Owners of older houses, small hotels and boat-style interiors want a reading light in the manner of a British ship's cabin, about 1910 to 1940, that works on today's mains. The product is an adjustable brass wall light. It hangs on one ordinary wall screw, and the same light must also stand on a bedside table, so that a tenant can use it without drilling. The user aims the head by hand, without tools, and it stays where it is put. It is switched on the light itself. Wiring must stay out of sight from base to bulb, and no movement of the head may wind it up or chafe it.

It is used indoors, in dry rooms. The maker is a small brass-lighting works with no money for heavy tooling.

| Target or limit | Value |
|---|---|
| Yearly volume | 1,000 |
| Works cost, with tooling spread over the first year | £75 at most |
| Height on the wall, hanging point included, any tilt, no bulb | 230 mm at most |
| Reach from wall to end of light, head straight out | 250 to 320 mm |
| Mass with flex and plug | 2.2 kg at most |
| Tilt from straight | at least 90° each way |
| Angle held with bulb and shade fitted | 250 g together, centred 40 mm beyond the end of the light |
| Hand torque that the adjustment survives | 1.5 N m |
| Wall screw | head up to 12 mm, shank up to 6 mm |
| Load when hung | 4 times its own weight |
| Pull on the end of the light, any direction, base held | 50 N; only the set angle may give |
| Sideways push at the top when standing, no bulb | 4 N without tipping |
| Supply | 230 V, 2 m flex, BS 1363 plug with 3 A fuse |
| Bulb | B22d bayonet, up to 60 W |
| Safety | BS EN 60598-1 |

## Design

**1. What the loads come to**

I set the tilt axis 180 mm from the wall and the end of the light 103 mm beyond it, so the reach is 283 mm. Four cases then size the parts.

- Holding the angle: 0.25 kg × 9.81 × 143 mm = 0.35 N m. The head's own weight adds about 0.08, so the joint must hold 0.43 N m.
- Pull, head straight: 50 N × 248 mm = 12.4 N m at the stem's foot.
- Pull, head bent square: 50 N × 103 mm = 5.2 N m, trying to turn the arm about its own axis.
- Hanging: the complete light is about 1.9 kg, so four times its weight is 74 N. It acts about 77 mm from the wall, and the screw sits 185 mm above the felt's lower edge. The outward pull at the screw is 74 × 77 / 185 = 31 N.

**2. A tilt joint that grips at a large radius and hides the wires**

A flat lap joint 20 mm across, with an 8 mm pin, has a mean friction radius of 7 mm. At 380 N of clamp its faces hold 380 × 0.15 × 7 mm = 0.40 N m, which falls short, and the wires must pass outside it. A free ball and socket would let the user wind the wiring up.

I choose a hollow 43 mm ball, split in the plane of the stem. The halves meet on ring faces between 16.5 and 21.5 mm radius. The same clamp now holds 380 × 0.15 × 19 mm = 1.1 N m, and the hollow takes the wires. The head swings in one plane, 120° each way, until the collars on the two necks meet.

**3. A clamp that tilting cannot undo**

An M5 wing nut closes the ball. If the bolt were free, forcing the head round could turn the nut with it. So the bolt has an 8 mm journal that turns in the fixed half and a square that sits in a 5.5 mm square hole in the moving half. Bolt, nut and head turn as one.

A disc spring (16 × 8.2 × 0.6 mm) under the bolt's head gives 380 N when pressed from 1.05 to 0.75 mm. That keeps the clamp steady as the faces wear. It needs about 0.4 N m on the nut, an estimate to be tested.

Run right off, the nut would let the head drop on its wires. So the bolt goes on 6 mm beyond the nut, and a round end stop, 7 mm across, is screwed tight on its end with thread locker. It leaves the nut two turns. Run out against it with 1.5 N m at low friction, the nut pushes with 1.5 N m / 0.69 mm = 2,200 N, or 155 MPa in the thread. Friction acts at 2.6 mm radius in the thread and at 3 mm on the stop, so at most 1.5 × 3 / 5.6 = 0.8 N m drags at the stop. The locker, taken at 5 MPa over 4.5 mm of thread, holds π × 5 × 4.5 × 2.5 × 5 = 880 N mm, or 0.9 N m, and the stop's own thread friction helps it.

**4. Wires that cross a moving joint**

Three 1.9 mm cores run in one 5.3 mm silicone-glass sleeve. A 6.2 mm wireway slants through each neck and opens into its own half's hollow, below the ring face, so the sleeve never crosses a moving edge. Inside the ball, 100 mm of slack lie in one and a half loose turns round the bolt, which open and close with the tilt. A cable tie at each end is too wide for the wireway and keeps the slack there. The cost is a wall of only about 0.8 mm between wireway and ring face.

**5. One tube draws the arm together, two pins stop it turning**

Stem, disc collar and fixed half could screw into each other, but 5.2 N m could unscrew them. Instead an M10 × 1 steel lamp tube screws into the fixed half, and one nut inside the base clamps everything. The nut must leave at least 12.4 N m / 16 mm = 780 N, or the foot lifts on the hub.

A 2.5 mm spring pin at each end of the stem takes the turning. The upper one, at 7.3 mm radius, sees 5.2 N m / 7.3 mm = 710 N, against about 2,200 N in single shear. The pins also line the swing plane up with the hanging loop.

The stem is weakest at its 14 mm neck, bored 10.5 mm. There, 50 N × 178 mm / 184 mm³ = 48 MPa. The nut's pull adds at least 780 N / 67 mm² = 12 MPa, so 60 in all, against a proof stress of about 80 MPa for the sand-cast brass. That caps the nut's pull at about 2,100 N, and its torque must be set to suit.

**6. A base that is heavy and strong behind a thin skin**

Without ballast the light weighs about 1.14 kg and tips at 1.14 × 9.81 × 81 / 283 = 3.2 N. Filling the base solid with iron (about 240 cm³) would add 1.7 kg, pass the mass limit and leave no room for wiring. A hollow iron casting of about 0.6 kg brings the light to 1.75 kg without flex and plug, and the tipping push to 4.9 N.

The casting also carries the loads. A loop brazed to the 0.8 mm shell would bend it with 31 N × 22 mm = 680 N mm. Over a 20 mm width that is 320 MPa, too much for brass softened by brazing. So the loop's tail passes under the rim and is screwed to the iron, and the shell is only clamped at its centre.

An upward push of more than the light's weight, about 19 N, would lift it off the wall screw. So a brass keeper on the front of the loop swings up over the eye, below the wall screw, and is clamped by its own M3 screw. A 12 mm head on a 6 mm shank then has less than 4 mm of lift and cannot pass the eye. Half a turn of the M3 screw frees the keeper to swing aside, and it stays on the loop. It costs 7 mm of height.

**7. Processes for 1,000 a year and a cost limit**

The cost limit rules out press tools and forging dies. Patterns and a spinning mandrel pay.

- Shell: brass C260, spun. It needs radii and no undercut.
- Weight: grey iron, sand-cast, with milling only on the seats, then drilled and tapped. It is painted, with bare metal left for the earth.
- Stem, disc collar, both ball halves: brass CC754S, sand-cast, then turned and drilled. The moving half's square is broached.
- Loop, keeper: brass C360, milled from flat bar.
- Pivot bolt, end stop: brass C360, turned, with the bolt's square milled.
- Backing disc: MDF, laser-cut. Felt: die-cut.

**8. Bought parts**

- B22d lampholder with push-bar switch, 250 V 2 A, T210, earthed
- Heat-resisting flex 3 × 0.5 mm², 2 m; fused plug; sleeving
- Lamp tube, thin nut and nylon tube cap; spring pins; disc spring; wing nut
- Cord bush, cord grip, clip, ties, screws, earth tags

Toothed washers bite through paint and lacquer to earth the shell, stem and tube. The holder has its own earth core, so its earth does not depend on the friction faces.

**9. Order of assembly**

1. Drive the upper pin into the stem; add disc collar and fixed half.
2. Screw the tube through the stem into the fixed half, with thread locker. Drive in the lower pin.
3. Add toothed washer, shell, cord bush, toothed washer, weight, loop and its screws, toothed washer, nut and tube cap. Tighten. Screw the keeper to the loop.
4. Put disc spring and bolt through the fixed half.
5. Feed the sleeved cores through, tie and coil the slack, and feed on through the moving half.
6. Fit moving half and wing nut, then the end stop with thread locker.
7. Screw on the holder's cap with thread locker, wire it and close the holder.
8. Fit earth screw, clip, cord grip, backing disc, felt and plug.
9. Test earth, insulation, switch and grip of the joint.

**10. Check against the brief**

- Works cost: not costed; it must be, tooling included, against the £75. Spinning, sand casting, bar work and the bought holder serve it.
- Height on the wall: met, 193 mm over base and loop, and 214 mm with the head turned straight down.
- Reach: met, 283 mm.
- Mass: met by estimate, about 1.9 kg complete; to be weighed.
- Tilt: met, 120° each way.
- Angle held: met by calculation, 1.1 N m against 0.43.
- 1.5 N m on the nut: to be tested. At low friction it pulls about 2,000 N, or 141 MPa in the M5 thread. The bolt's head is the doubtful place, with little margin: the stress at its sharp corner with the journal must be worked out, and the head thickened if it yields. The end stop is to be tested with the same torque; by calculation its locker holds 0.9 N m against 0.8.
- Wall screw: met; the eye is 12.5 mm and the slot 7.5 mm.
- Four times its weight: met by calculation, at most 69 MPa in the loop.
- 50 N pull: met by calculation for stem, necks and pins, if the tube nut's pull stays between 780 and 2,100 N; the bought holder is to be tested. Across the ball, prying about the ring's far edge, it needs 50 N × 124.5 mm / 21.5 mm = 290 N of clamp, and there are 380. In the swing plane the head slips, as allowed.
- Tipping push: met, 4.8 N at the worst tilt.
- Supply and bulb: met by the bought parts; heating with a 60 W bulb is to be tested.
- BS EN 60598-1: to be tested.

Trade-offs I accept, save where a change is named:

- On a single screw, a sideways push swings the whole light. The switch's bar is pushed sideways too, so this stays open: the force that swings the hung light must be worked out, and a switch chosen that moves at less. The keeper stops only an upward push, and it needs a screwdriver at each hanging.
- On a table, a stiff switch may need a steadying hand. Pushed at the bar, the light tips at 1.75 × 9.81 × 81 / 247 = 5.6 N, so the holder's switch must move at less, to be measured.
- The end stop's thread locker must be broken before the ball can be opened.
- The shell's rim is plainly trimmed.
- The flex bends at about 10 mm radius inside the shallow base. Fixed flex 5.5 mm thick needs three diameters, 16.5 mm, and that is missed. The bush sits only 12 mm above the flex's bed, so bush, window in the iron and grip must be laid out anew together.
- The felt must be peeled to reach the wiring.

Open points, not yet in the model that follows; all hold up its release:

- the switch's force
- the flex's bend
- the bolt's head, the tube nut's torque and the works cost

design.py (build123d, millimetres) builds the pieces and their assembly, and ends with product, the parts list, where each made piece names the folder of its shop programs. Its other words: bodies: what moves as one, the first standing still; joins: how the copies of a body hold; joints: a tree, each at 0 in the pose drawn; after: joints that move first; holds_by: the pair that keeps a setting, or hand, or load; flexible: thin and springy; stops: copies that meet at the end of a range; cables: drawn only; order: each copy with the way it comes from, and how far; show: about six seconds of the product at work; stands: false if it is held, hung or bolted down; mounted: what a wall, door or bench holds; comes_out: pulls right out; in_place: wound, tied or threaded where it sits; carries: the load of its use; yearly: how many are made in a year; spec: the ratings, loads, sizes and flows of such a product.

FILE: design.py
"""Adjustable brass wall lamp: weighted base, baluster stem, ball knuckle and switched bayonet holder."""
from math import cos, radians, sin

from build123d import *


STANDING, OVER = (Align.CENTER, Align.CENTER, Align.MIN), Rot(180, 0, 0)

# A profile is a list of (radius, height) corners; a third number rounds the corner.
# Base: heights count from the wall.
BASE_R, DOME_H, SHELL_T = 82.5, 35, 0.8
FELT_T, BACKING_T, BACKING_R = 1, 3, 81
BACK = FELT_T + BACKING_T
# One M10 x 1 lamp tube, screwed into the knuckle, draws collar, stem, shell and weight together; two spring pins key them to each other
TUBE_D, TUBE_PITCH, TUBE_BORE, TUBE_HOLE, TUBE_L, TUBE_GRIP = 10, 1, 7.5, 10.5, 132, 10
TAP_DRILL, TAP_RUN, TUBE_NUT_H, CAP_GRIP, CAP_LIP = TUBE_D - TUBE_PITCH, 1.5, 5, 3.5, 1.5
PIN_D, PIN_HOLE, PIN_L, PIN_RUN, FOOT_PIN_R, FOOT_PIN_GRIP, TOP_PIN_R, TOP_PIN_GRIP = 2.5, 2.6, 12, 0.5, 11.2, 5.5, 7.3, 4
LOCK_D, LOCK_T, LOCK_SEAT_D = 18, 1, 18.5  # toothed washers, as squeezed: they bite through paint and lacquer and earth shell, stem and tube
SHELL = [(TUBE_HOLE / 2, DOME_H), (18.5, DOME_H, 2.4), (31.5, 18, 25), (56.8, 17.6, 2.4), (57.4, 14.2, 0.8),
         (67, 13.7, 30), (74.6, 11.6, 2.4), (75.2, 8.2, 0.8), (BASE_R, 7, 2.4), (BASE_R, FELT_T)]
CORD_D, CORD_R, CORD_H, CORD_LEAN = 5.5, 33.5, 19.9, 23
BUSH_D, BUSH_LIP = 7.5, 0.6
CORE_D, SLEEVING_BORE, HEAT_SLEEVE_BORE, SLEEVING_T = 1.9, 4.5, 2, 0.4  # three cores need a bore of 4.1
SLEEVING_D, HEAT_SLEEVE_D = SLEEVING_BORE + 2 * SLEEVING_T, HEAT_SLEEVE_BORE + 2 * SLEEVING_T
CORD_ENTRY = Pos(0, -CORD_R, CORD_H) * Rot(CORD_LEAN, 0, 0)

WEIGHT_R, WEIGHT_RING_R, HUB_R, HUB_TOP, NUT_SEAT = 71, 62, 16, DOME_H - SHELL_T, 29
WEB, WEB_T, WEB_R, WEB_W, NUT_SEAT_R, FACED = 11, 4.5, 35, 22, 12.5, 1.5
WEIGHT_FRONT = [(HUB_R, HUB_TOP), (27, WEB + WEB_T, 4), (43, WEB + WEB_T, 10), (WEIGHT_R - 0.3, 9, 2), (WEIGHT_R, BACK)]
WEIGHT_BACK = [(WEIGHT_RING_R, BACK), (WEIGHT_RING_R - 1, 7.2, 3), (WEB_R + WEB_W / 2, WEB - FACED), (WEB_R + WEB_W / 2, WEB), (WEB_R - WEB_W / 2, WEB),
               (NUT_SEAT_R + 0.5, NUT_SEAT - FACED), (NUT_SEAT_R, NUT_SEAT - FACED), (NUT_SEAT_R, NUT_SEAT)]
SCREW_R, M3, M3_HOLE, M3_SINK, M4 = 66.5, 3, 3.4, 6.8, 4
LOOP_SCREWS = [(-5, SCREW_R), (5, SCREW_R)]
BACKING_SCREWS = [(SCREW_R * cos(radians(a)), SCREW_R * sin(radians(a))) for a in (30, 150, 210, 330)]
CLAMP_PITCH, CLAMP_W, CLAMP_T, CLAMP_SPAN, BED_T, BRIDGE_T, RIB_R = 15, 6, 2, 6.3, 0.8, 1.5, 0.6
CLAMP_GAP, CLAMP_DRAW = 0.8 * CORD_D, 1.2  # the saddle bears on the flex alone, and its screws can draw it this much further
CLIP_AT, CLIP_R, CLIP_T, CLIP_TAB, TAG_T, EARTH_LOCK_T = (24, 22), 3.4, 0.9, 6.5, 0.6, 0.5
CLAMP_SCREWS, CLIP_SCREW = [(WEB_R - CLAMP_PITCH / 2, 0), (WEB_R + CLAMP_PITCH / 2, 0)], (CLIP_AT[0], CLIP_AT[1] - CLIP_TAB)
EARTH_AT, CORD_WINDOW_AT, CORD_WINDOW_D, WINDOW_EDGE = (0, WEB_R), (0, -33), 16, 0.8

# Loop: measured from the base's rim.
LOOP_W, LOOP_T, LOOP_EDGE, EYE_AT, EYE_D, HANG_AT, HANG_D = 20, 5.5, 0.8, 14.5, 12.5, 21.5, 7.5
KEEPER_AT, KEEPER_W, KEEPER_L, KEEPER_T = 4.2, 7, 11.2, 1.5  # its corners swing clear below a 12 mm screw head
TAIL_L, TAIL_T, TAIL_PLAY = 22, 4, 0.4
TAIL_TOP, NOTCH_W = FELT_T + TAIL_T, LOOP_W + 2 * TAIL_PLAY
LOOP_SIDE = [(LOOP_W / 2, -TAIL_L, 1.5), (LOOP_W / 2, 0.5, 4), (9.2, 3, 6), (9.2, 17, 10), (5.3, 28, 7)]
LOOP = LOOP_SIDE + [(-x, y, r) for x, y, r in reversed(LOOP_SIDE)]

# Stem and disc collar: heights count from the end toward the wall.
STEM_L, PETALS, PETAL_AT, PETAL_T, PETAL_R, PETAL_W, PETAL_ROOT_R, PETAL_BLEND, PETAL_EDGE = 99, 4, 35.5, 12, 24.5, 14.5, 16.8, 3, 1.2
PETAL_BACK, PETAL_FRONT, PETAL_TURN = PETAL_AT - PETAL_T / 2, PETAL_AT + PETAL_T / 2, 45
FOOT_PIN, TOP_PIN = Rot(0, 0, -PETAL_TURN) * Pos(0, FOOT_PIN_R) * OVER, Rot(0, 0, -PETAL_TURN) * Pos(0, TOP_PIN_R, STEM_L)
FOOT = [(0, 0), (17.5, 0, 0.8), (17.5, 3.6, 2.2), (13.3, 3.6), (13.3, 6.4), (7.8, 12, 8), (7.8, 22, 7), (13.5, PETAL_BACK), (0, PETAL_BACK)]
PETAL_BEAD = [(0, PETAL_BACK), (15, PETAL_BACK), (PETAL_R, PETAL_BACK + 0.4, 5.7), (PETAL_R, PETAL_FRONT - 0.4, 5.7), (15, PETAL_FRONT), (0, PETAL_FRONT)]
PEAR = [(0, PETAL_FRONT - 2), (16, PETAL_FRONT - 2), (16, 46.5, 3), (7, 64.5, 25),
        (7, 84, 20), (10, 95, 3), (10, STEM_L), (0, STEM_L)]
DISC_T, DISC_R, DISC_BOSS_R = 13.5, 26, 12
DISC = [(0, 0), (DISC_BOSS_R, 0, 0.5), (DISC_BOSS_R, 3.5, 1), (DISC_R, 3.5, 1.3), (DISC_R, 6.8, 1.8), (21.5, 9.2, 10), (18, 10),
        (18, 12.4, 1.2), (13, 12.4), (11.5, DISC_T), (0, DISC_T)]

# Knuckle: heights count along each neck from the ball's centre.
BALL_R, NECK_GAP, FIXED_L, SHOULDER = 21.5, 0.3, 32.5, 46
ENTRY_D, ENTRY_ROOT_D, ENTRY_PITCH, ENTRY_L = 12.7, 11.2, 25.4 / 26, 8  # 1/2 inch x 26 British Standard Brass lampholder entry, to its full depth
SPIGOT_D, SPIGOT_L, SPIGOT_PLAY = 19, 9, 0.5  # carries the fixed half's thread and pin hole on into the disc collar
FIXED_END, MOVING_L = FIXED_L + SPIGOT_L, SHOULDER + ENTRY_L
NECK_TAP, NECK_DRILLED, NECK_PIN_DEPTH = TUBE_GRIP + TAP_RUN, 16, PIN_L - TOP_PIN_GRIP - DISC_T + SPIGOT_L + 2 * PIN_RUN
FIXED_NECK = [(0, 18), (11, 18), (11, 21.5), (13.5, 21.5, 1.9), (13.5, 25.5, 1.9), (9.5, 25.5, 1.5), (9.5, 30, 3), (10.8, 31.5), (10.8, FIXED_L),
              (SPIGOT_D / 2, FIXED_L), (SPIGOT_D / 2, FIXED_END - 0.5), (SPIGOT_D / 2 - 0.5, FIXED_END), (0, FIXED_END)]
MOVING_NECK = [(0, 18), (10.2, 18), (10.2, 20.5), (12.2, 20.5, 1.9), (12.2, 24.5, 1.9), (10, 24.5), (10, 25.5, 0.5), (6.8, 29, 4), (6.8, 32.7, 4), (9.3, 35.2),
               (9.3, 36), (12.2, 38.5, 2.4), (12.2, 41.8, 2), (9, 41.8), (9, SHOULDER), (ENTRY_ROOT_D / 2, SHOULDER), (ENTRY_ROOT_D / 2, SHOULDER + 1.6),
               (ENTRY_D / 2, SHOULDER + 2.4), (ENTRY_D / 2, MOVING_L - 0.8), (ENTRY_ROOT_D / 2, MOVING_L), (0, MOVING_L)]
ROOM_R, ROOM_DEPTH, ROOM_CORNER, BAY_R, BAY_AT = 16.5, 10, 4, 6.5, 11.5
# Each wireway slants from the neck's end into its own half's hollow, under an unbroken ring face, so that no moving edge meets the cores
WIREWAY, WIREWAY_SINK, TIE_IN, TIE_W, TIE_T = 6.2, 10, 2, 2.5, 1
FIXED_WAY, MOVING_WAY = Pos(1.1, 0, FIXED_END) * Rot(0, 15, 0), Pos(1.4, 0, MOVING_L) * Rot(0, 9.5, 0)
FIXED_WAY_L, MOVING_WAY_L = FIXED_END - BAY_AT, MOVING_L - BAY_AT

# Clamp: the bolt's square turns it with the moving half and the nut, so that tilting the head cannot undo the nut.
NUT_D, NUT_H, WING_TURN, WING_T, WING_ROOT_T = 8.5, 9, 40, 2, 3.6
WING = [(3, 2), (11.5, 5, 4), (13, 13.5, 3), (7, 13.5, 3), (3, 8)]
NUT_FACE, NUT_FACE_D, SPRING_SEAT, SPRING_SEAT_D = 20.5, 9.5, 18.5, 16.5  # from the ball's centre
SPRING_D, SPRING_BORE, SPRING_T, SPRING_FREE, SPRING_FITTED = 16, 8.2, 0.6, 1.05, 0.75  # DIN 2093 B 16 disc spring: 380 N as fitted
BOLT_D, BOLT_PITCH = 5, 0.8
NUT_RUN, STOP_GRIP, STOP_L, STOP_R = 1.6, 4.5, 6, 3.5  # the end stop leaves the nut two turns and passes between its wings
JOURNAL_D, SQUARE_HOLE, PIVOT_PLAY, BOLT_HEAD_D, BOLT_HEAD_H = 8, 5.5, 0.08, 15.5, 3.5
JOURNAL_R, SQUARE, UNDER_HEAD = (JOURNAL_D - PIVOT_PLAY) / 2, SQUARE_HOLE - PIVOT_PLAY, SPRING_SEAT + SPRING_FITTED
JOURNAL_L, SQUARE_END, BOLT_L = UNDER_HEAD + ROOM_DEPTH - 1, UNDER_HEAD + NUT_FACE - 3, UNDER_HEAD + NUT_FACE + NUT_H + NUT_RUN + STOP_GRIP
BOLT_THREAD = BOLT_L - SQUARE_END - 1.5 * BOLT_PITCH
BOLT = [(0, -BOLT_HEAD_H), (4.5, -BOLT_HEAD_H, 10), (BOLT_HEAD_D / 2, -1.5, 1), (BOLT_HEAD_D / 2, 0), (JOURNAL_R, 0), (JOURNAL_R, SQUARE_END - 1),
        (BOLT_D / 2, SQUARE_END), (BOLT_D / 2, BOLT_L - 0.5), (BOLT_D / 2 - 0.5, BOLT_L), (0, BOLT_L)]

# Bought B22d push-bar holder: heights count from the neck's shoulder.
HOLDER_L, CAP_R, RING_R, BARREL_R, BORE_R, SHADE_THREAD_R, HOLDER_TURN = 57, 14.3, 15.4, 12, 11.2, 13, 8
UNION, SHADE_RING, SHADE_THREAD, SHADE_PITCH = (25.5, 32.3), (34, 38.5), (39, 47), 1
UNION_KNURL, SHADE_KNURL, KNURL_STEP = (26.5, 31.3), (34.7, 37), 0.6
BAYONET_SLOT = [(4.3, 1), (4.3, -9.8, 3.5), (-2.8, -9.8, 3.4), (-2.8, -4.6, 1.3), (0, -4.6, 1.3), (0, -6.6, 0.4), (1, -6.6, 0.4), (1, 1)]
BAR_AT, BAR_D, BAR_OUT, BAR_TRAVEL = 21, 5, 17.5, 6
INSERT, CONTACT_Y, CONTACT_D, TERMINAL_AT, EARTH_X = (15, 40), 6.2, 4, 11, 8.5

DROOP, SWING = 49, 120
KNUCKLE = DOME_H + STEM_L + DISC_T + FIXED_L
TUBE_MOUTH = KNUCKLE - FIXED_END + TUBE_GRIP - TUBE_L
AXIS_H = (SHOULDER + HOLDER_L) * sin(radians(DROOP)) + BARREL_R * cos(radians(DROOP))
PLUG_AT = (165, -68, 0)


def profile(corners, closed=True):
    """A line through the corners, rounded where they give a radius."""
    radii = [c[2] if len(c) > 2 else 0 for c in (corners if closed else corners[1:-1])]
    with BuildLine(mode=Mode.PRIVATE) as line:
        FilletPolyline([c[:2] for c in corners], radius=radii, close=closed)
    return line.wire()


def turned(corners):
    with BuildPart(mode=Mode.PRIVATE) as body:
        with BuildSketch(Plane.XZ):
            make_face(profile(corners).edges())
        revolve(axis=Axis.Z)
    return body.part


def make_base_shell():
    with BuildPart() as shell:
        with BuildSketch(Plane.XZ):
            make_face(profile(SHELL, closed=False).offset_2d(SHELL_T, side=Side.RIGHT).edges())
        revolve(axis=Axis.Z)
        with Locations(CORD_ENTRY):
            Cylinder(BUSH_D / 2, BUSH_D, mode=Mode.SUBTRACT)
        with Locations((0, FOOT_PIN_R, DOME_H)):
            Hole(PIN_HOLE / 2)
        with Locations((0, BASE_R, 0)):  # notch for the loop's tail
            Box(NOTCH_W, 10, TAIL_TOP + TAIL_PLAY, align=STANDING, mode=Mode.SUBTRACT)
    return shell.part


def make_weight():
    with BuildPart() as weight:
        add(turned([(0, HUB_TOP), *WEIGHT_FRONT, *WEIGHT_BACK, (0, NUT_SEAT)]))
        with Locations((0, 0, HUB_TOP)):
            CounterBoreHole(TUBE_HOLE / 2, LOCK_SEAT_D / 2, LOCK_T)
        with Locations((0, FOOT_PIN_R)):
            Hole(PIN_HOLE / 2)
        with Locations(Pos(*CORD_WINDOW_AT, WEB) * OVER):
            CounterSinkHole(CORD_WINDOW_D / 2, CORD_WINDOW_D / 2 + WINDOW_EDGE, counter_sink_angle=90)
        with Locations((0, SCREW_R, 0)):  # seat for the loop's tail
            Box(NOTCH_W, TAIL_L, TAIL_TOP, align=STANDING, mode=Mode.SUBTRACT)
        with Locations(*LOOP_SCREWS, *BACKING_SCREWS, *CLAMP_SCREWS, CLIP_SCREW):
            Hole(M3 / 2)
        with Locations(EARTH_AT):
            Hole(M4 / 2)
    return weight.part


def keyhole():
    with BuildSketch(mode=Mode.PRIVATE) as hole:
        with Locations((0, EYE_AT)):
            Circle(EYE_D / 2)
        SlotCenterPoint((0, (EYE_AT + HANG_AT) / 2), (0, HANG_AT), HANG_D)
        fillet(hole.vertices().filter_by_position(Axis.Y, EYE_AT + 1, HANG_AT - 1), 2)
    return hole.face()


def make_loop():
    with BuildPart() as loop:
        with BuildSketch():
            make_face(profile(LOOP).edges())
            add(keyhole(), mode=Mode.SUBTRACT)
        extrude(amount=LOOP_T)
        chamfer(loop.edges().group_by(Axis.Z)[-1], LOOP_EDGE)
        with Locations((0, -BASE_R, TAIL_T)):  # the tail steps down under the shell
            Cylinder(BASE_R + TAIL_PLAY, LOOP_T, align=STANDING, mode=Mode.SUBTRACT)
        with Locations((0, KEEPER_AT)):
            Hole(M3 / 2)
        with Locations(*[Pos(x, y - BASE_R) * OVER for x, y in LOOP_SCREWS]):
            CounterSinkHole(M3_HOLE / 2, M3_SINK / 2, counter_sink_angle=90)
    return loop.part


def make_keeper():
    """Swings up on its screw to shut the loop's eye below the wall screw."""
    with BuildPart() as keeper:
        with BuildSketch():
            Circle(KEEPER_W / 2)
            Rectangle(KEEPER_W, KEEPER_L, align=(Align.CENTER, Align.MIN))
        extrude(amount=KEEPER_T)
        Hole(M3_HOLE / 2)
    return keeper.part


def make_backing_disc():
    with BuildPart() as backing:
        with BuildSketch():
            Circle(BACKING_R)
            with Locations((0, BASE_R)):
                Rectangle(NOTCH_W, 2 * (TAIL_L + TAIL_PLAY), mode=Mode.SUBTRACT)
        extrude(amount=BACKING_T)
        with Locations(*[Pos(x, y) * OVER for x, y in BACKING_SCREWS]):
            CounterSinkHole(M3_HOLE / 2, M3_SINK / 2, counter_sink_angle=90)
    return backing.part


def make_felt():
    with BuildPart() as felt:
        Cylinder(BACKING_R, FELT_T, align=STANDING)
    return felt.part


def petal_collar():
    """A round bead, hollowed out between four tapering petals."""
    with BuildPart(mode=Mode.PRIVATE) as collar:
        add(turned(PETAL_BEAD))
        with BuildSketch(Plane.XY.offset(PETAL_AT)) as plan:
            Circle(PETAL_ROOT_R)
            with PolarLocations(PETAL_ROOT_R, PETALS):
                Trapezoid(PETAL_W, 20, 84, rotation=-90)
            fillet([v for v in plan.vertices() if Vector(v).length < PETAL_R], PETAL_BLEND)
        extrude(amount=PETAL_T, both=True, mode=Mode.INTERSECT)
        hollows = collar.faces().filter_by(lambda face: face.geom_type in (GeomType.PLANE, GeomType.CYLINDER) and face.bounding_box().size.Z > PETAL_T / 2)
        fillet([e for e in hollows.edges() if not (e.geom_type == GeomType.LINE and e.bounding_box().size.Z > PETAL_T / 2)], PETAL_EDGE)
    return collar.part


def make_stem():
    with BuildPart() as stem:
        add(turned(FOOT))
        add(petal_collar())
        add(turned(PEAR))
        with Locations(OVER):
            CounterBoreHole(TUBE_HOLE / 2, LOCK_SEAT_D / 2, LOCK_T)
        for place, grip in ((FOOT_PIN, FOOT_PIN_GRIP), (TOP_PIN, TOP_PIN_GRIP)):
            with Locations(place):
                Hole(PIN_D / 2, grip + PIN_RUN)
    return stem.part


def make_disc_collar():
    with BuildPart() as disc:
        add(turned(DISC))
        with Locations((0, 0, DISC_T)):
            CounterBoreHole(TUBE_HOLE / 2, (SPIGOT_D + SPIGOT_PLAY) / 2, SPIGOT_L + SPIGOT_PLAY)
        with Locations((0, TOP_PIN_R)):
            Hole(PIN_HOLE / 2)
    return disc.part


def knuckle_half(neck, seat, seat_d):
    """A ball with its neck along Z, less the side toward +X, where the other half turns."""
    with BuildPart(mode=Mode.PRIVATE) as half:
        Sphere(BALL_R)
        add(turned(neck))
        with BuildSketch(Plane.YZ):
            Circle(BALL_R + NECK_GAP)
        extrude(amount=BALL_R, mode=Mode.SUBTRACT)  # the seam between the halves
        for radius, at in ((ROOM_R, 0), (BAY_R, BAY_AT)):  # room for the wires, and a bay that flares the wireway's mouth
            add(Pos(0, 0, at) * Rot(0, 90, 0) * turned([(0, 0), (radius, 0), (radius, -ROOM_DEPTH, ROOM_CORNER), (0, -ROOM_DEPTH)]), mode=Mode.SUBTRACT)
        with BuildSketch(Plane.YZ.offset(-seat)):  # spot face for the disc spring or the nut
            Circle(seat_d / 2)
        extrude(amount=-BALL_R, mode=Mode.SUBTRACT)
    return half.part


def make_fixed_half():
    with BuildPart() as half:
        add(knuckle_half(FIXED_NECK, SPRING_SEAT, SPRING_SEAT_D))
        with Locations((0, 0, FIXED_END)):
            Hole(TAP_DRILL / 2, NECK_DRILLED)
            Hole(TUBE_D / 2, NECK_TAP)
        with Locations((0, -TOP_PIN_R, FIXED_END)):
            Hole(PIN_HOLE / 2, NECK_PIN_DEPTH)
        with Locations(FIXED_WAY):
            Hole(WIREWAY / 2, FIXED_WAY_L)
        with Locations(Plane.YZ):
            Hole(JOURNAL_D / 2)
    return half.part


def make_moving_half():
    with BuildPart() as half:
        add(knuckle_half(MOVING_NECK, NUT_FACE, NUT_FACE_D))
        with Locations(MOVING_WAY):
            Hole(WIREWAY / 2, MOVING_WAY_L)
        with Locations(Pos(0, 0, MOVING_L) * OVER):  # the wireway's mouth is countersunk
            Cone(WIREWAY_SINK / 2, 0, WIREWAY_SINK / 2, align=STANDING, mode=Mode.SUBTRACT)
        with BuildSketch(Plane.YZ):
            Rectangle(SQUARE_HOLE, SQUARE_HOLE)
        extrude(amount=-BALL_R, mode=Mode.SUBTRACT)
    return half.part


def make_pivot_bolt():
    with BuildPart() as bolt:
        add(turned(BOLT))
        with BuildSketch(Plane.XY.offset(JOURNAL_L)):
            Circle(JOURNAL_D)
            Rectangle(SQUARE, SQUARE, mode=Mode.SUBTRACT)
        extrude(amount=SQUARE_END - JOURNAL_L, mode=Mode.SUBTRACT)
    return bolt.part

def make_disc_spring():
    """Drawn free: the bolt's head presses it down to SPRING_FITTED."""
    return turned([(SPRING_D / 2, 0), (SPRING_D / 2, SPRING_T), (SPRING_BORE / 2, SPRING_FREE), (SPRING_BORE / 2, SPRING_FREE - SPRING_T)])


def wings():
    """Each wing tapers from the hub to its tip."""
    tip = WING[2][0]
    with BuildPart(mode=Mode.PRIVATE) as pair:
        with BuildSketch(Plane.XZ):
            make_face(profile(WING).edges())
        extrude(amount=WING_ROOT_T / 2, both=True)
        with BuildSketch():
            Polygon((0, -WING_ROOT_T / 2), (tip, -WING_T / 2), (tip, WING_T / 2), (0, WING_ROOT_T / 2), align=None)
        extrude(amount=2 * NUT_H, mode=Mode.INTERSECT)
        fillet(pair.faces().sort_by(SortBy.AREA)[-2:].edges(), 0.6)
        mirror(about=Plane.YZ)
    return pair.part


def make_end_stop():
    """Screwed tight on the bolt's end, so that the wing nut cannot be run off."""
    return turned([(0, STOP_GRIP), (BOLT_D / 2, STOP_GRIP), (BOLT_D / 2, 0), (STOP_R, 0), (STOP_R, STOP_L, 1), (0, STOP_L)])


def make_wing_nut():
    with BuildPart() as nut:
        Cylinder(NUT_D / 2, NUT_H, align=STANDING)
        add(wings())
        Hole(BOLT_D / 2)
    return nut.part


def knurled_ring(bore_r, ends, band):
    """A plain ring with a raised, knurled band."""
    plain = RING_R - KNURL_STEP
    with BuildPart(mode=Mode.PRIVATE) as knurled:
        add(turned([(bore_r, ends[0]), (plain, ends[0], 0.5), (plain, ends[1], 0.5), (bore_r, ends[1])]))
        with BuildSketch(Plane.XY.offset(band[0])):
            Circle(RING_R)
            Circle(bore_r, mode=Mode.SUBTRACT)
            with PolarLocations(RING_R + 0.3, 90):
                Circle(0.5, mode=Mode.SUBTRACT)
        extrude(amount=band[1] - band[0])
    return knurled.part

def make_lampholder():
    """Cap, union ring and barrel, with bayonet slots for an IEC 60061 B22d cap."""
    crests = [p for z in range(*SHADE_THREAD) for p in ((SHADE_THREAD_R, z - 0.5), (SHADE_THREAD_R - 0.25, z, 1))] + [(SHADE_THREAD_R, SHADE_THREAD[1] - 0.5)]
    with BuildPart() as holder:
        add(turned([(ENTRY_D / 2, 0), (8.3, 0), (8.3, 0.5), (9, 0.5), (9, 4, 1), (12.2, 7.5, 5), (12.2, 11.5, 0.5), (CAP_R, 12.5, 2), (CAP_R, UNION[0] + 1),
                    (SHADE_THREAD_R, UNION[0] + 1), *crests, (BARREL_R, SHADE_THREAD[1]), (BARREL_R, HOLDER_L), (BORE_R, HOLDER_L),
                    (BORE_R, ENTRY_L + 1), (ENTRY_D / 2, ENTRY_L)]))
        add(knurled_ring(BARREL_R, UNION, UNION_KNURL))
        with BuildSketch(Plane.YZ):
            with Locations((0, BAR_AT)):
                Circle(BAR_D / 2 + 0.2)
                Rectangle(BAR_D + 0.4, UNION[0] - BAR_AT, align=(Align.CENTER, Align.MIN))
        extrude(amount=RING_R, both=True, mode=Mode.SUBTRACT)
        with BuildSketch(Plane.YZ, Plane.YZ.rotated((0, 0, 180))):
            with Locations((0, HOLDER_L)):
                add(make_face(profile(BAYONET_SLOT).edges(), mode=Mode.PRIVATE))
        extrude(amount=RING_R, mode=Mode.SUBTRACT)
        with Locations((EARTH_X, 0, TERMINAL_AT)):  # earth terminal
            Box(4, 4, 6)
    return holder.part


def make_shade_ring():
    return knurled_ring(SHADE_THREAD_R, SHADE_RING, SHADE_KNURL)


def make_holder_insert():
    with BuildPart() as insert:
        with Locations((0, 0, INSERT[0])):
            Cylinder(BORE_R, INSERT[1] - INSERT[0], align=STANDING)
        with BuildSketch(Plane.YZ):  # lugs that key it in the cap's slots
            with Locations((0, BAR_AT)):
                Rectangle(BAR_D + 0.4, UNION[0] - BAR_AT, align=(Align.CENTER, Align.MIN))
        extrude(amount=CAP_R - 0.8, both=True)
        with Locations(Pos(0, 0, BAR_AT) * Rot(0, 90, 0)):
            Hole(BAR_D / 2 + 0.1)
            Box(7.2, 7.2, 4 + BAR_TRAVEL, mode=Mode.SUBTRACT)  # the crosspiece's room
        with Locations((0, CONTACT_Y), (0, -CONTACT_Y)):
            Hole(CONTACT_D / 2)
    return insert.part


def make_holder_contact():
    """Terminal and sprung plunger."""
    return turned([(0, TERMINAL_AT), (2.5, TERMINAL_AT), (2.5, INSERT[0]), (CONTACT_D / 2, INSERT[0]), (CONTACT_D / 2, INSERT[1] + 7, 1), (0, INSERT[1] + 7)])


def make_push_bar():
    with BuildPart() as bar:
        Cylinder(BAR_D / 2, 2 * BAR_OUT + BAR_TRAVEL, rotation=(0, 90, 0))
        fillet(bar.edges().filter_by(GeomType.CIRCLE), 1)
        Box(4, 7, 7)  # crosspiece
    return bar.part


def ring(bore, outside, length):
    with BuildPart() as part:
        Cylinder(outside / 2, length, align=STANDING)
        Hole(bore / 2)
    return part.part


def make_tube_nut():
    with BuildPart() as nut:
        with BuildSketch():
            RegularPolygon(8, 6, major_radius=False)
            Circle(TUBE_D / 2, mode=Mode.SUBTRACT)
        extrude(amount=TUBE_NUT_H)
    return nut.part


def pan_screw(d, length, head_d, head_h):
    return turned([(0, -length), (d / 2, -length), (d / 2, 0), (head_d / 2, 0), (head_d / 2, head_h, head_h / 2), (0, head_h)])


def make_base_screw():
    return turned([(0, -8), (M3 / 2, -8), (M3 / 2, -1.86), (3.36, 0), (0, 0)])


def make_cord_bush():
    """Its lip snaps through the shell from behind."""
    r = BUSH_D / 2
    return turned([(CORD_D / 2, 1), (r, 1), (r + BUSH_LIP, 0.4), (r, 0.4), (r, -1), (r + 1.5, -1), (r + 1.5, -2.5), (CORD_D / 2, -2.5)])


def make_tube_cap():
    """Screws on the tube's mouth and keeps the cores off its edge."""
    return turned([(TUBE_D / 2, CAP_GRIP), (6.5, CAP_GRIP), (6.5, -CAP_LIP, 1), (TUBE_BORE / 2, -CAP_LIP, 1), (TUBE_BORE / 2, 0), (TUBE_D / 2, 0)])


def make_clamp_bed():
    """Keeps the flex off the iron; the saddle's rib kinks it between these two."""
    with BuildPart() as bed:
        with Locations((0, 0, BED_T)), GridLocations(0, CLAMP_W - 2 * RIB_R - 0.4, 1, 2):
            Cylinder(RIB_R, CLAMP_SPAN - 0.5, rotation=(0, 90, 0))
        with BuildSketch():
            SlotCenterToCenter(CLAMP_PITCH, CLAMP_W)
        extrude(amount=BED_T)
        with GridLocations(CLAMP_PITCH, 0, 2, 1):
            Hole(M3_HOLE / 2)
    return bed.part


def make_cord_clamp():
    with BuildPart() as clamp:
        with BuildSketch():
            SlotCenterToCenter(CLAMP_PITCH, CLAMP_W)
        extrude(amount=CLAMP_T)
        Box(CLAMP_SPAN + 2 * BRIDGE_T, CLAMP_W, CLAMP_GAP - CLAMP_DRAW + BRIDGE_T, align=STANDING)
        Box(CLAMP_SPAN, CLAMP_W, CLAMP_GAP - CLAMP_DRAW, align=STANDING, mode=Mode.SUBTRACT)
        with Locations((0, 0, CLAMP_GAP - CLAMP_DRAW)):
            Cylinder(RIB_R, CLAMP_SPAN, rotation=(0, 90, 0))
        with GridLocations(CLAMP_PITCH, 0, 2, 1):
            Hole(M3_HOLE / 2)
    return clamp.part


def make_cable_clip():
    with BuildPart() as clip:
        with BuildSketch(Plane.YZ):
            Rectangle(CLIP_TAB + CLIP_R, 2 * CLIP_T, align=Align.MIN)
            with Locations((0, CLIP_R)):
                Circle(CLIP_R)
                Circle(CLIP_R - CLIP_T, mode=Mode.SUBTRACT)
        extrude(amount=CLIP_R, both=True)
        with Locations((0, CLIP_TAB)):
            Hole(M3_HOLE / 2)
    return clip.part


def make_cable_tie():
    """Too wide for the wireway, so the slack in the ball cannot be drawn out."""
    with BuildPart() as tie:
        with BuildSketch():
            Circle(SLEEVING_D / 2 + TIE_T)
            with Locations((SLEEVING_D / 2 + 1.5, 0)):
                Rectangle(4, 4)
            Circle(SLEEVING_D / 2, mode=Mode.SUBTRACT)
        extrude(amount=TIE_W / 2, both=True)
    return tie.part


def make_earth_tag():
    with BuildPart() as tag:
        with BuildSketch():
            Circle(4)
            Rectangle(11, 4, align=(Align.MIN, Align.CENTER))
            Circle(2.15, mode=Mode.SUBTRACT)
        extrude(amount=TAG_T)
    return tag.part


def make_plug():
    """BS 1363 plug, lying on its back; the cord enters along +X."""
    with BuildPart() as plug:
        with BuildSketch():
            make_face(profile([(0, -25, 8), (48, -17, 12), (48, 17, 12), (0, 25, 8)]).edges())
        extrude(amount=20)
        fillet(plug.edges().group_by(Axis.Z)[0], 3)
        with Locations((14, -11.1, 20), (14, 11.1, 20)):
            Box(4, 6.35, 17.7, align=STANDING)
        with Locations((36.2, 0, 20)):
            Box(8, 4, 22.7, align=STANDING)
    return plug.part


PIVOT, AIM = (0, -KNUCKLE, AXIS_H), (0, -cos(radians(DROOP)), -sin(radians(DROOP)))
WALL = Pos(0, 0, AXIS_H) * Rot(90, 0, 0)
AXLE = Plane(PIVOT, x_dir=(0, 0, -1), z_dir=(1, 0, 0)).location
FIXED = Plane(PIVOT, x_dir=(1, 0, 0), z_dir=(0, 1, 0)).location
MOVING = Plane(PIVOT, x_dir=(-1, 0, 0), z_dir=AIM).location
HOLDER = MOVING * Pos(0, 0, SHOULDER) * Rot(0, 0, 180 + HOLDER_TURN)
STEM = WALL * Pos(0, 0, DOME_H) * Rot(0, 0, PETAL_TURN)
CLIP, CLAMP, EARTH = (WALL * Pos(*at, WEB) * OVER for at in (CLIP_AT, (WEB_R, 0), EARTH_AT))
TIES = [place * Pos((WIREWAY - SLEEVING_D) / 2, 0, TIE_IN - length) for place, length in ((FIXED * FIXED_WAY, FIXED_WAY_L), (MOVING * MOVING_WAY, MOVING_WAY_L))]

if __name__ == "__main__":
    base_screw, clamp_screw, contact = make_base_screw(), pan_screw(M3, 8, 5.6, 2.4), make_holder_contact()
    lock_washer, pin, tag, tie = ring(TUBE_HOLE, LOCK_D, LOCK_T), ring(PIN_D - 1, PIN_D, PIN_L), make_earth_tag(), make_cable_tie()
    assembly = Compound(children=[
        WALL * make_base_shell(),  # Base shell-1
        WALL * make_weight(),  # Weight-1
        WALL * Pos(0, BASE_R, FELT_T) * make_loop(),  # Loop-1
        WALL * Pos(0, BASE_R + KEEPER_AT, FELT_T + LOOP_T) * make_keeper(),  # Keeper-1
        WALL * Pos(0, BASE_R + KEEPER_AT, FELT_T + LOOP_T + KEEPER_T) * pan_screw(M3, 6, 5.6, 2.4),  # Keeper screw-1
        *[WALL * Pos(x, y, FELT_T) * OVER * base_screw for x, y in LOOP_SCREWS + BACKING_SCREWS],  # Base screw
        WALL * Pos(0, 0, FELT_T) * make_backing_disc(),  # Backing disc-1
        WALL * make_felt(),  # Felt-1
        WALL * Pos(0, 0, TUBE_MOUTH) * ring(TUBE_BORE, TUBE_D, TUBE_L),  # Threaded tube-1
        *[STEM * place * Pos(0, 0, -grip) * pin for place, grip in ((FOOT_PIN, FOOT_PIN_GRIP), (TOP_PIN, TOP_PIN_GRIP))],  # Spring pin
        *[WALL * Pos(0, 0, z) * lock_washer for z in (DOME_H, HUB_TOP - LOCK_T, NUT_SEAT - LOCK_T)],  # Lock washer
        WALL * Pos(0, 0, NUT_SEAT - LOCK_T) * OVER * make_tube_nut(),  # Tube nut-1
        WALL * Pos(0, 0, TUBE_MOUTH) * make_tube_cap(),  # Tube cap-1
        WALL * CORD_ENTRY * make_cord_bush(),  # Cord bush-1
        CLAMP * make_clamp_bed(),  # Clamp bed-1
        CLAMP * Pos(0, 0, BED_T + CLAMP_DRAW) * make_cord_clamp(),  # Cord clamp-1
        *[WALL * Pos(x, y, WEB - BED_T - CLAMP_DRAW - CLAMP_T) * OVER * clamp_screw for x, y in CLAMP_SCREWS],  # Clamp screw
        CLIP * make_cable_clip(),  # Cable clip-1
        CLIP * Pos(0, CLIP_TAB, 2 * CLIP_T) * clamp_screw,  # Clamp screw-3
        EARTH * ring(4.3, 8, EARTH_LOCK_T),  # Earth lock washer-1
        *[EARTH * Pos(0, 0, EARTH_LOCK_T + k * TAG_T) * Rot(0, 0, turn) * tag for k, turn in enumerate((180, 0))],  # Earth tag
        EARTH * Pos(0, 0, EARTH_LOCK_T + 2 * TAG_T) * pan_screw(M4, 6, 8, 3.1),  # Earth screw-1
        STEM * make_stem(),  # Stem-1
        WALL * Pos(0, 0, DOME_H + STEM_L) * make_disc_collar(),  # Disc collar-1
        FIXED * make_fixed_half(),  # Fixed half-1
        MOVING * make_moving_half(),  # Moving half-1
        *[place * tie for place in TIES],  # Cable tie
        AXLE * Pos(0, 0, -SPRING_SEAT) * OVER * make_disc_spring(),  # Disc spring-1
        AXLE * Pos(0, 0, -UNDER_HEAD) * Rot(0, 0, DROOP) * make_pivot_bolt(),  # Pivot bolt-1
        AXLE * Pos(0, 0, NUT_FACE) * Rot(0, 0, WING_TURN) * make_wing_nut(),  # Wing nut-1
        AXLE * Pos(0, 0, NUT_FACE + NUT_H + NUT_RUN) * make_end_stop(),  # End stop-1
        HOLDER * make_lampholder(),  # Lampholder-1
        HOLDER * make_shade_ring(),  # Shade ring-1
        HOLDER * make_holder_insert(),  # Holder insert-1
        *[HOLDER * Pos(0, y, 0) * contact for y in (CONTACT_Y, -CONTACT_Y)],  # Holder contact
        HOLDER * Pos(-BAR_TRAVEL / 2, 0, BAR_AT) * make_push_bar(),  # Push bar-1
        Pos(PLUG_AT) * make_plug(),  # Plug-1
    ])


def point(place, *at):
    return list(Plane(place).from_local_coords(at))


def way(place, *along):
    return list(Plane(place).from_local_coords(along) - place.position)


def via(body, place, at, along):
    return [body, point(place, *at), way(place, *along)]


CORD_LIES = WEB - BED_T - CLAMP_GAP / 2
CORD = [["frame", [PLUG_AT[0], PLUG_AT[1], 9], [-1, 0, 0]], ["frame", [112, -60, 3], [-1, 0.3, 0]], ["frame", [40, -38, 4], [-1, 0.2, 0.1]],
        ["frame", [5, -32, 20], [-0.2, 0.2, 1]], via("frame", WALL * CORD_ENTRY, (0, 0, 0), (0, 0, -1)), via("frame", WALL, (9, -30, CORD_LIES - 0.5), (1, 0, 0)),
        via("frame", WALL, (WEB_R, -4, CORD_LIES), (0, 1, 0)), via("frame", WALL, (WEB_R, 6, CORD_LIES), (0, 1, 0))]
TAG_END, TAG_H = 9, EARTH_LOCK_T + TAG_T + CORE_D / 2
# The flex's earth core runs round the far side of its screw, with 50 mm to spare, so that it goes taut last
EARTH_SLACK = [via("frame", WALL, (38, 30, 6), (-0.5, 1, 0)), via("frame", WALL, (0, 49, 6), (-1, 0, 0)), via("frame", WALL, (-20, 40, 7), (0, -1, 0)),
               via("frame", EARTH, (-TAG_END, 0, TAG_H), (1, 0, 0))]
# 100 mm of slack between the ties lie in one and a half loose turns round the bolt, which open and close with the swing
COIL_R, COIL_L, COIL_WRAP = 11, 11, 540 - DROOP
COIL = [via("frame" if t < 0.5 else "head", AXLE * Rot(0, 0, 90 - COIL_WRAP * t), (COIL_R, 0, COIL_L * (t - 0.5)), (0, -1, 0.1)) for t in (0.1, 0.25, 0.4, 0.6, 0.75, 0.9)]
SLEEVED = [via("frame", CLIP, (6, 0, CLIP_R), (-1, 0, 0)), via("frame", CLIP, (-CLIP_R, 0, CLIP_R), (-1, 0, 0)),
           via("frame", WALL, (5, 6, WEB - CLIP_R), (-1, -1.3, 0)), via("frame", WALL, (0, 0, TUBE_MOUTH), (0, 0, 1)),
           via("frame", FIXED, (0, 0, FIXED_END - TUBE_GRIP + 3), (0, 0, -1)), via("frame", FIXED * FIXED_WAY, (0, 0, -NECK_DRILLED - 2), (0, 0, -1)),
           via("frame", TIES[0], (0, 0, 0), (0, 0, -1)), *COIL, via("head", TIES[1], (0, 0, 0), (0, 0, 1)), via("head", MOVING * MOVING_WAY, (0, 0, -1), (0, 0, 1))]


def core(finish, *through):
    return {"d": CORE_D, "finish": finish, "through": list(through)}


def terminal(x, y):
    return via("head", HOLDER, (x, y, TERMINAL_AT), (x, y, 4))


def made(folder, material, finish="polished brass"):
    return {"folder": folder, "material": material, "finish": finish}


def thread(male, d, pitch, start, end):
    return [{"male": male, "d": d, "pitch": pitch, "from": [0, 0, start], "to": [0, 0, end]}]


LIVE, NEUTRAL, HOLDER_EARTH = terminal(0, -CONTACT_Y), terminal(0, CONTACT_Y), terminal(EARTH_X - 2, 0)
GRIP = "two-piece ribbed nylon cord grip for 5 to 6.3 mm flex"
B22 = "B22d lampholder with push-bar switch, 250 V 2 A, T210, earthed, 1/2 inch entry"
HOLDER_PARTS = ["Lampholder-1", "Holder insert-1", "Holder contact-1", "Holder contact-2"]
LOCKED_THREADS = [("Threaded tube-1", "Fixed half-1"), ("Moving half-1", "Lampholder-1"), ("Pivot bolt-1", "End stop-1")]
BEHIND, FRONT, NEAR, FAR = [0, 1, 0], [0, -1, 0], [1, 0, 0], [-1, 0, 0]

product = {
    "name": "Adjustable brass wall lamp",
    "yearly": 1000,
    "pieces": {
        "Base shell": made("base_shell", "brass C260"),
        "Weight": made("weight", "cast iron", "black paint"),
        "Loop": made("loop", "brass C360"),
        "Keeper": made("keeper", "brass C360"),
        "Keeper screw": {"bought": "ISO7045 M3x6"},
        "Backing disc": made("backing_disc", "MDF", "MDF"),
        "Felt": made("felt", "felt", "dark green felt"),
        "Stem": made("stem", "brass CC754S"),
        "Disc collar": made("disc_collar", "brass CC754S"),
        "Fixed half": {**made("fixed_half", "brass CC754S"), "threads": thread(False, TUBE_D, TUBE_PITCH, FIXED_END - NECK_TAP, FIXED_END)},
        "Moving half": {**made("moving_half", "brass CC754S"), "threads": thread(True, ENTRY_D, ENTRY_PITCH, SHOULDER + 2, MOVING_L)},
        "Pivot bolt": {**made("pivot_bolt", "brass C360", "brass"), "threads": thread(True, BOLT_D, BOLT_PITCH, BOLT_L - BOLT_THREAD, BOLT_L)},
        "Wing nut": {"bought": "forged wing nut M5, 25 mm span", "material": "brass CW617N", "finish": "bronze", "threads": thread(False, BOLT_D, BOLT_PITCH, 0, NUT_H)},
        "End stop": {**made("end_stop", "brass C360"), "threads": thread(False, BOLT_D, BOLT_PITCH, 0, STOP_GRIP)},
        "Disc spring": {"bought": "disc spring DIN 2093 B 16 (16 x 8.2 x 0.6)", "material": "spring steel", "finish": "blackened steel", "flexible": True},
        "Base screw": {"bought": "ISO10642 M3x8"},
        "Clamp screw": {"bought": "ISO7045 M3x8"},
        "Earth screw": {"bought": "ISO7045 M4x6"},
        "Earth lock washer": {"bought": "toothed lock washer DIN 6797 A 4.3", "material": "spring steel", "finish": "zinc steel"},
        "Lock washer": {"bought": "toothed lock washer DIN 6797 A 10.5", "material": "spring steel", "finish": "zinc steel"},
        "Tube nut": {"bought": "ISO4035 M10x1"},
        "Threaded tube": {"bought": f"hollow all-thread lamp tube M10x1, cut to {TUBE_L}", "material": "steel", "finish": "zinc steel",
                          "threads": thread(True, TUBE_D, TUBE_PITCH, 0, TUBE_L)},
        "Spring pin": {"bought": f"slotted spring pin ISO 8752 {PIN_D} x {PIN_L}", "material": "spring steel", "finish": "zinc steel"},
        "Tube cap": {"bought": "nylon cord bush, screw-on, M10x1", "material": "PA6", "finish": "white plastic",
                     "threads": thread(False, TUBE_D, TUBE_PITCH, 0, CAP_GRIP)},
        "Cable clip": {"bought": "P-clip, 5 mm, for an M3 screw", "material": "PA6", "finish": "white plastic"},

        "Cable tie": {"bought": f"cable tie, {TIE_W} mm, heat-stabilised", "material": "PA6", "finish": "white plastic"},
        "Cord bush": {"bought": f"cord grommet for a {BUSH_D} mm hole", "material": "rubber", "finish": "black rubber"},
        "Cord clamp": {"bought": GRIP, "material": "PA6", "finish": "white plastic"},
        "Clamp bed": {"bought": GRIP, "material": "PA6", "finish": "white plastic"},
        "Earth tag": {"bought": "M4 ring terminal", "material": "brass", "finish": "brass"},
        "Lampholder": {"bought": B22, "material": "brass", "finish": "polished brass", "grams": 45,
                       "threads": thread(False, ENTRY_D, ENTRY_PITCH, 0, ENTRY_L) + thread(True, 2 * SHADE_THREAD_R, SHADE_PITCH, UNION[1], SHADE_THREAD[1])},
        "Shade ring": {"bought": B22, "material": "brass", "finish": "polished brass", "threads": thread(False, 2 * SHADE_THREAD_R, SHADE_PITCH, *SHADE_RING)},
        "Holder insert": {"bought": B22, "material": "bakelite", "finish": "black plastic"},
        "Holder contact": {"bought": B22, "material": "brass", "finish": "brass"},
        "Push bar": {"bought": B22, "material": "bakelite", "finish": "black plastic"},
        "Plug": {"bought": "BS 1363 mains plug, 250 V, with 3 A fuse", "material": "bakelite", "finish": "black plastic", "grams": 45},
    },
    "bodies": {"frame": ["Base shell-1"], "head": ["Moving half-1", "Pivot bolt-1", "End stop-1", "Cable tie-2", *HOLDER_PARTS],
               "nut": ["Wing nut-1"], "bar": ["Push bar-1"], "ring": ["Shade ring-1"]},
    "joins": [["Felt-1", "Backing disc-1", "glue"], ["Cord bush-1", "Base shell-1", "snap"], *[[f"Spring pin-{n}", "Stem-1", "press"] for n in (1, 2)],
              *[[*pair, "glue"] for pair in LOCKED_THREADS]],  # screwed tight, metal on metal; the glue is a drop of removable thread locker
    "joints": [
        {"name": "slacken", "type": "screw", "on": "head", "moves": "nut", "at": PIVOT, "axis": NEAR, "pitch": BOLT_PITCH,
         "range": [0, 360 * NUT_RUN / BOLT_PITCH]},
        {"name": "tilt", "type": "hinge", "on": "frame", "moves": "head", "at": PIVOT, "axis": FAR, "range": [DROOP - SWING, DROOP + SWING],
         "after": {"slacken": 180}, "holds_by": ["Moving half-1", "Fixed half-1"]},
        {"name": "switch", "type": "slide", "on": "head", "moves": "bar", "at": point(HOLDER, 0, 0, BAR_AT), "axis": way(HOLDER, 1, 0, 0), "range": [0, BAR_TRAVEL],
         "holds_by": ["Push bar-1", "Holder insert-1"]},  # a leaf spring inside the bought holder snaps the bar over and keeps it
        {"name": "shade", "type": "screw", "on": "head", "moves": "ring", "at": PIVOT, "axis": AIM, "pitch": SHADE_PITCH,
         "range": [360 * (UNION[1] - SHADE_RING[0]) / SHADE_PITCH, 360 * (SHADE_THREAD[1] - SHADE_RING[0]) / SHADE_PITCH], "comes_out": True},
    ],
    "stops": [*[{"joint": "tilt", "at": DROOP + end, "between": ["Moving half-1", "Fixed half-1"]} for end in (-SWING, SWING)],
              *[{"joint": "switch", "at": end, "between": ["Push bar-1", "Holder insert-1"]} for end in (0, BAR_TRAVEL)],
              {"joint": "slacken", "at": 0, "between": ["Wing nut-1", "Moving half-1"]},
              {"joint": "slacken", "at": 360 * NUT_RUN / BOLT_PITCH, "between": ["Wing nut-1", "End stop-1"]}],

    "cables": [
        {"d": CORD_D, "finish": "#3a2c22 plastic", "through": CORD},  # heat-resisting flex H03V2V2-F 3G0.5, 2 m long
        {"d": SLEEVING_D, "finish": "white silicone", "through": SLEEVED},  # silicone-glass sleeving against chafe
        # In the holder's cap each core has a silicone-glass sleeve of its own, right up to its terminal, against the bulb's heat
        *[{"d": HEAT_SLEEVE_D, "finish": "white silicone", "through": [SLEEVED[-1], end]} for end in (LIVE, NEUTRAL, HOLDER_EARTH)],
        core("brown plastic", *CORD, *SLEEVED, LIVE),
        core("blue plastic", *CORD, *SLEEVED, NEUTRAL),
        core("green plastic", *CORD, *EARTH_SLACK),
        core("green plastic", via("frame", EARTH, (TAG_END, 0, TAG_H + TAG_T), (1, 0, 0)), *SLEEVED, HOLDER_EARTH),
    ],
    "order": [
        {"put": ["Stem-1"]},
        *[{"put": [name], "from": FRONT, "travel": 25} for name in ("Spring pin-2", "Disc collar-1", "Fixed half-1")],
        {"put": ["Threaded tube-1"], "from": BEHIND, "travel": TUBE_L},
        *[{"put": [name], "from": BEHIND, "travel": 40} for name in ("Spring pin-1", "Lock washer-1", "Base shell-1")],
        {"put": ["Cord bush-1"], "from": way(WALL * CORD_ENTRY, 0, 0, -1), "travel": 30},
        *[{"put": names, "from": BEHIND, "travel": 40}
          for names in (["Lock washer-2"], ["Weight-1"], ["Loop-1"], ["Base screw-1", "Base screw-2"], ["Lock washer-3"], ["Tube nut-1"], ["Tube cap-1"])],
        *[{"put": [name], "from": FRONT, "travel": 20} for name in ("Keeper-1", "Keeper screw-1")],
        *[{"put": [name], "from": FAR, "travel": 62} for name in ("Disc spring-1", "Pivot bolt-1")],
        # The sleeved cores are fed through the tube, tied at both ends of their slack, coiled round the bolt and fed on through the moving half
        {"put": ["Cable tie-1", "Cable tie-2"], "in_place": "tied"},
        *[{"put": [name], "from": NEAR, "travel": 50} for name in ("Moving half-1", "Wing nut-1", "End stop-1")],
        # The holder's cap goes on first and is wired, and its insert and barrel follow
        {"put": [*HOLDER_PARTS, "Push bar-1", "Shade ring-1"], "from": AIM, "travel": 15},
        *[{"put": names, "from": BEHIND, "travel": 20}
          for names in (["Cable clip-1", "Earth lock washer-1", "Clamp bed-1"], ["Earth tag-1", "Cord clamp-1"], ["Earth tag-2"],
                        ["Earth screw-1", *[f"Clamp screw-{n}" for n in (1, 2, 3)]], ["Backing disc-1"], [f"Base screw-{n}" for n in range(3, 7)], ["Felt-1"])],
        {"put": ["Plug-1"], "from": NEAR, "travel": 20},
    ],
    "show": [{"move": {"slacken": 180}, "seconds": 0.8}, {"move": {"tilt": 135}, "seconds": 1.8}, {"move": {"tilt": 15}, "seconds": 1.6},
             {"move": {"slacken": 0}, "seconds": 0.8}, {"move": {"switch": BAR_TRAVEL}, "seconds": 0.5},
             {"light": True, "seconds": 1}],
    "stands": False,
    "mounted": ["Loop-1"],
    "carries": [{"on": ["Stem-1"], "newtons": 70}],
    "spec": {"volts": 230, "watts": 60, "grams": 1600,
             "loads": [{"joint": "slacken", "newton_metres": 1.5}, {"on": "Lampholder-1", "newtons": 50}]},
}
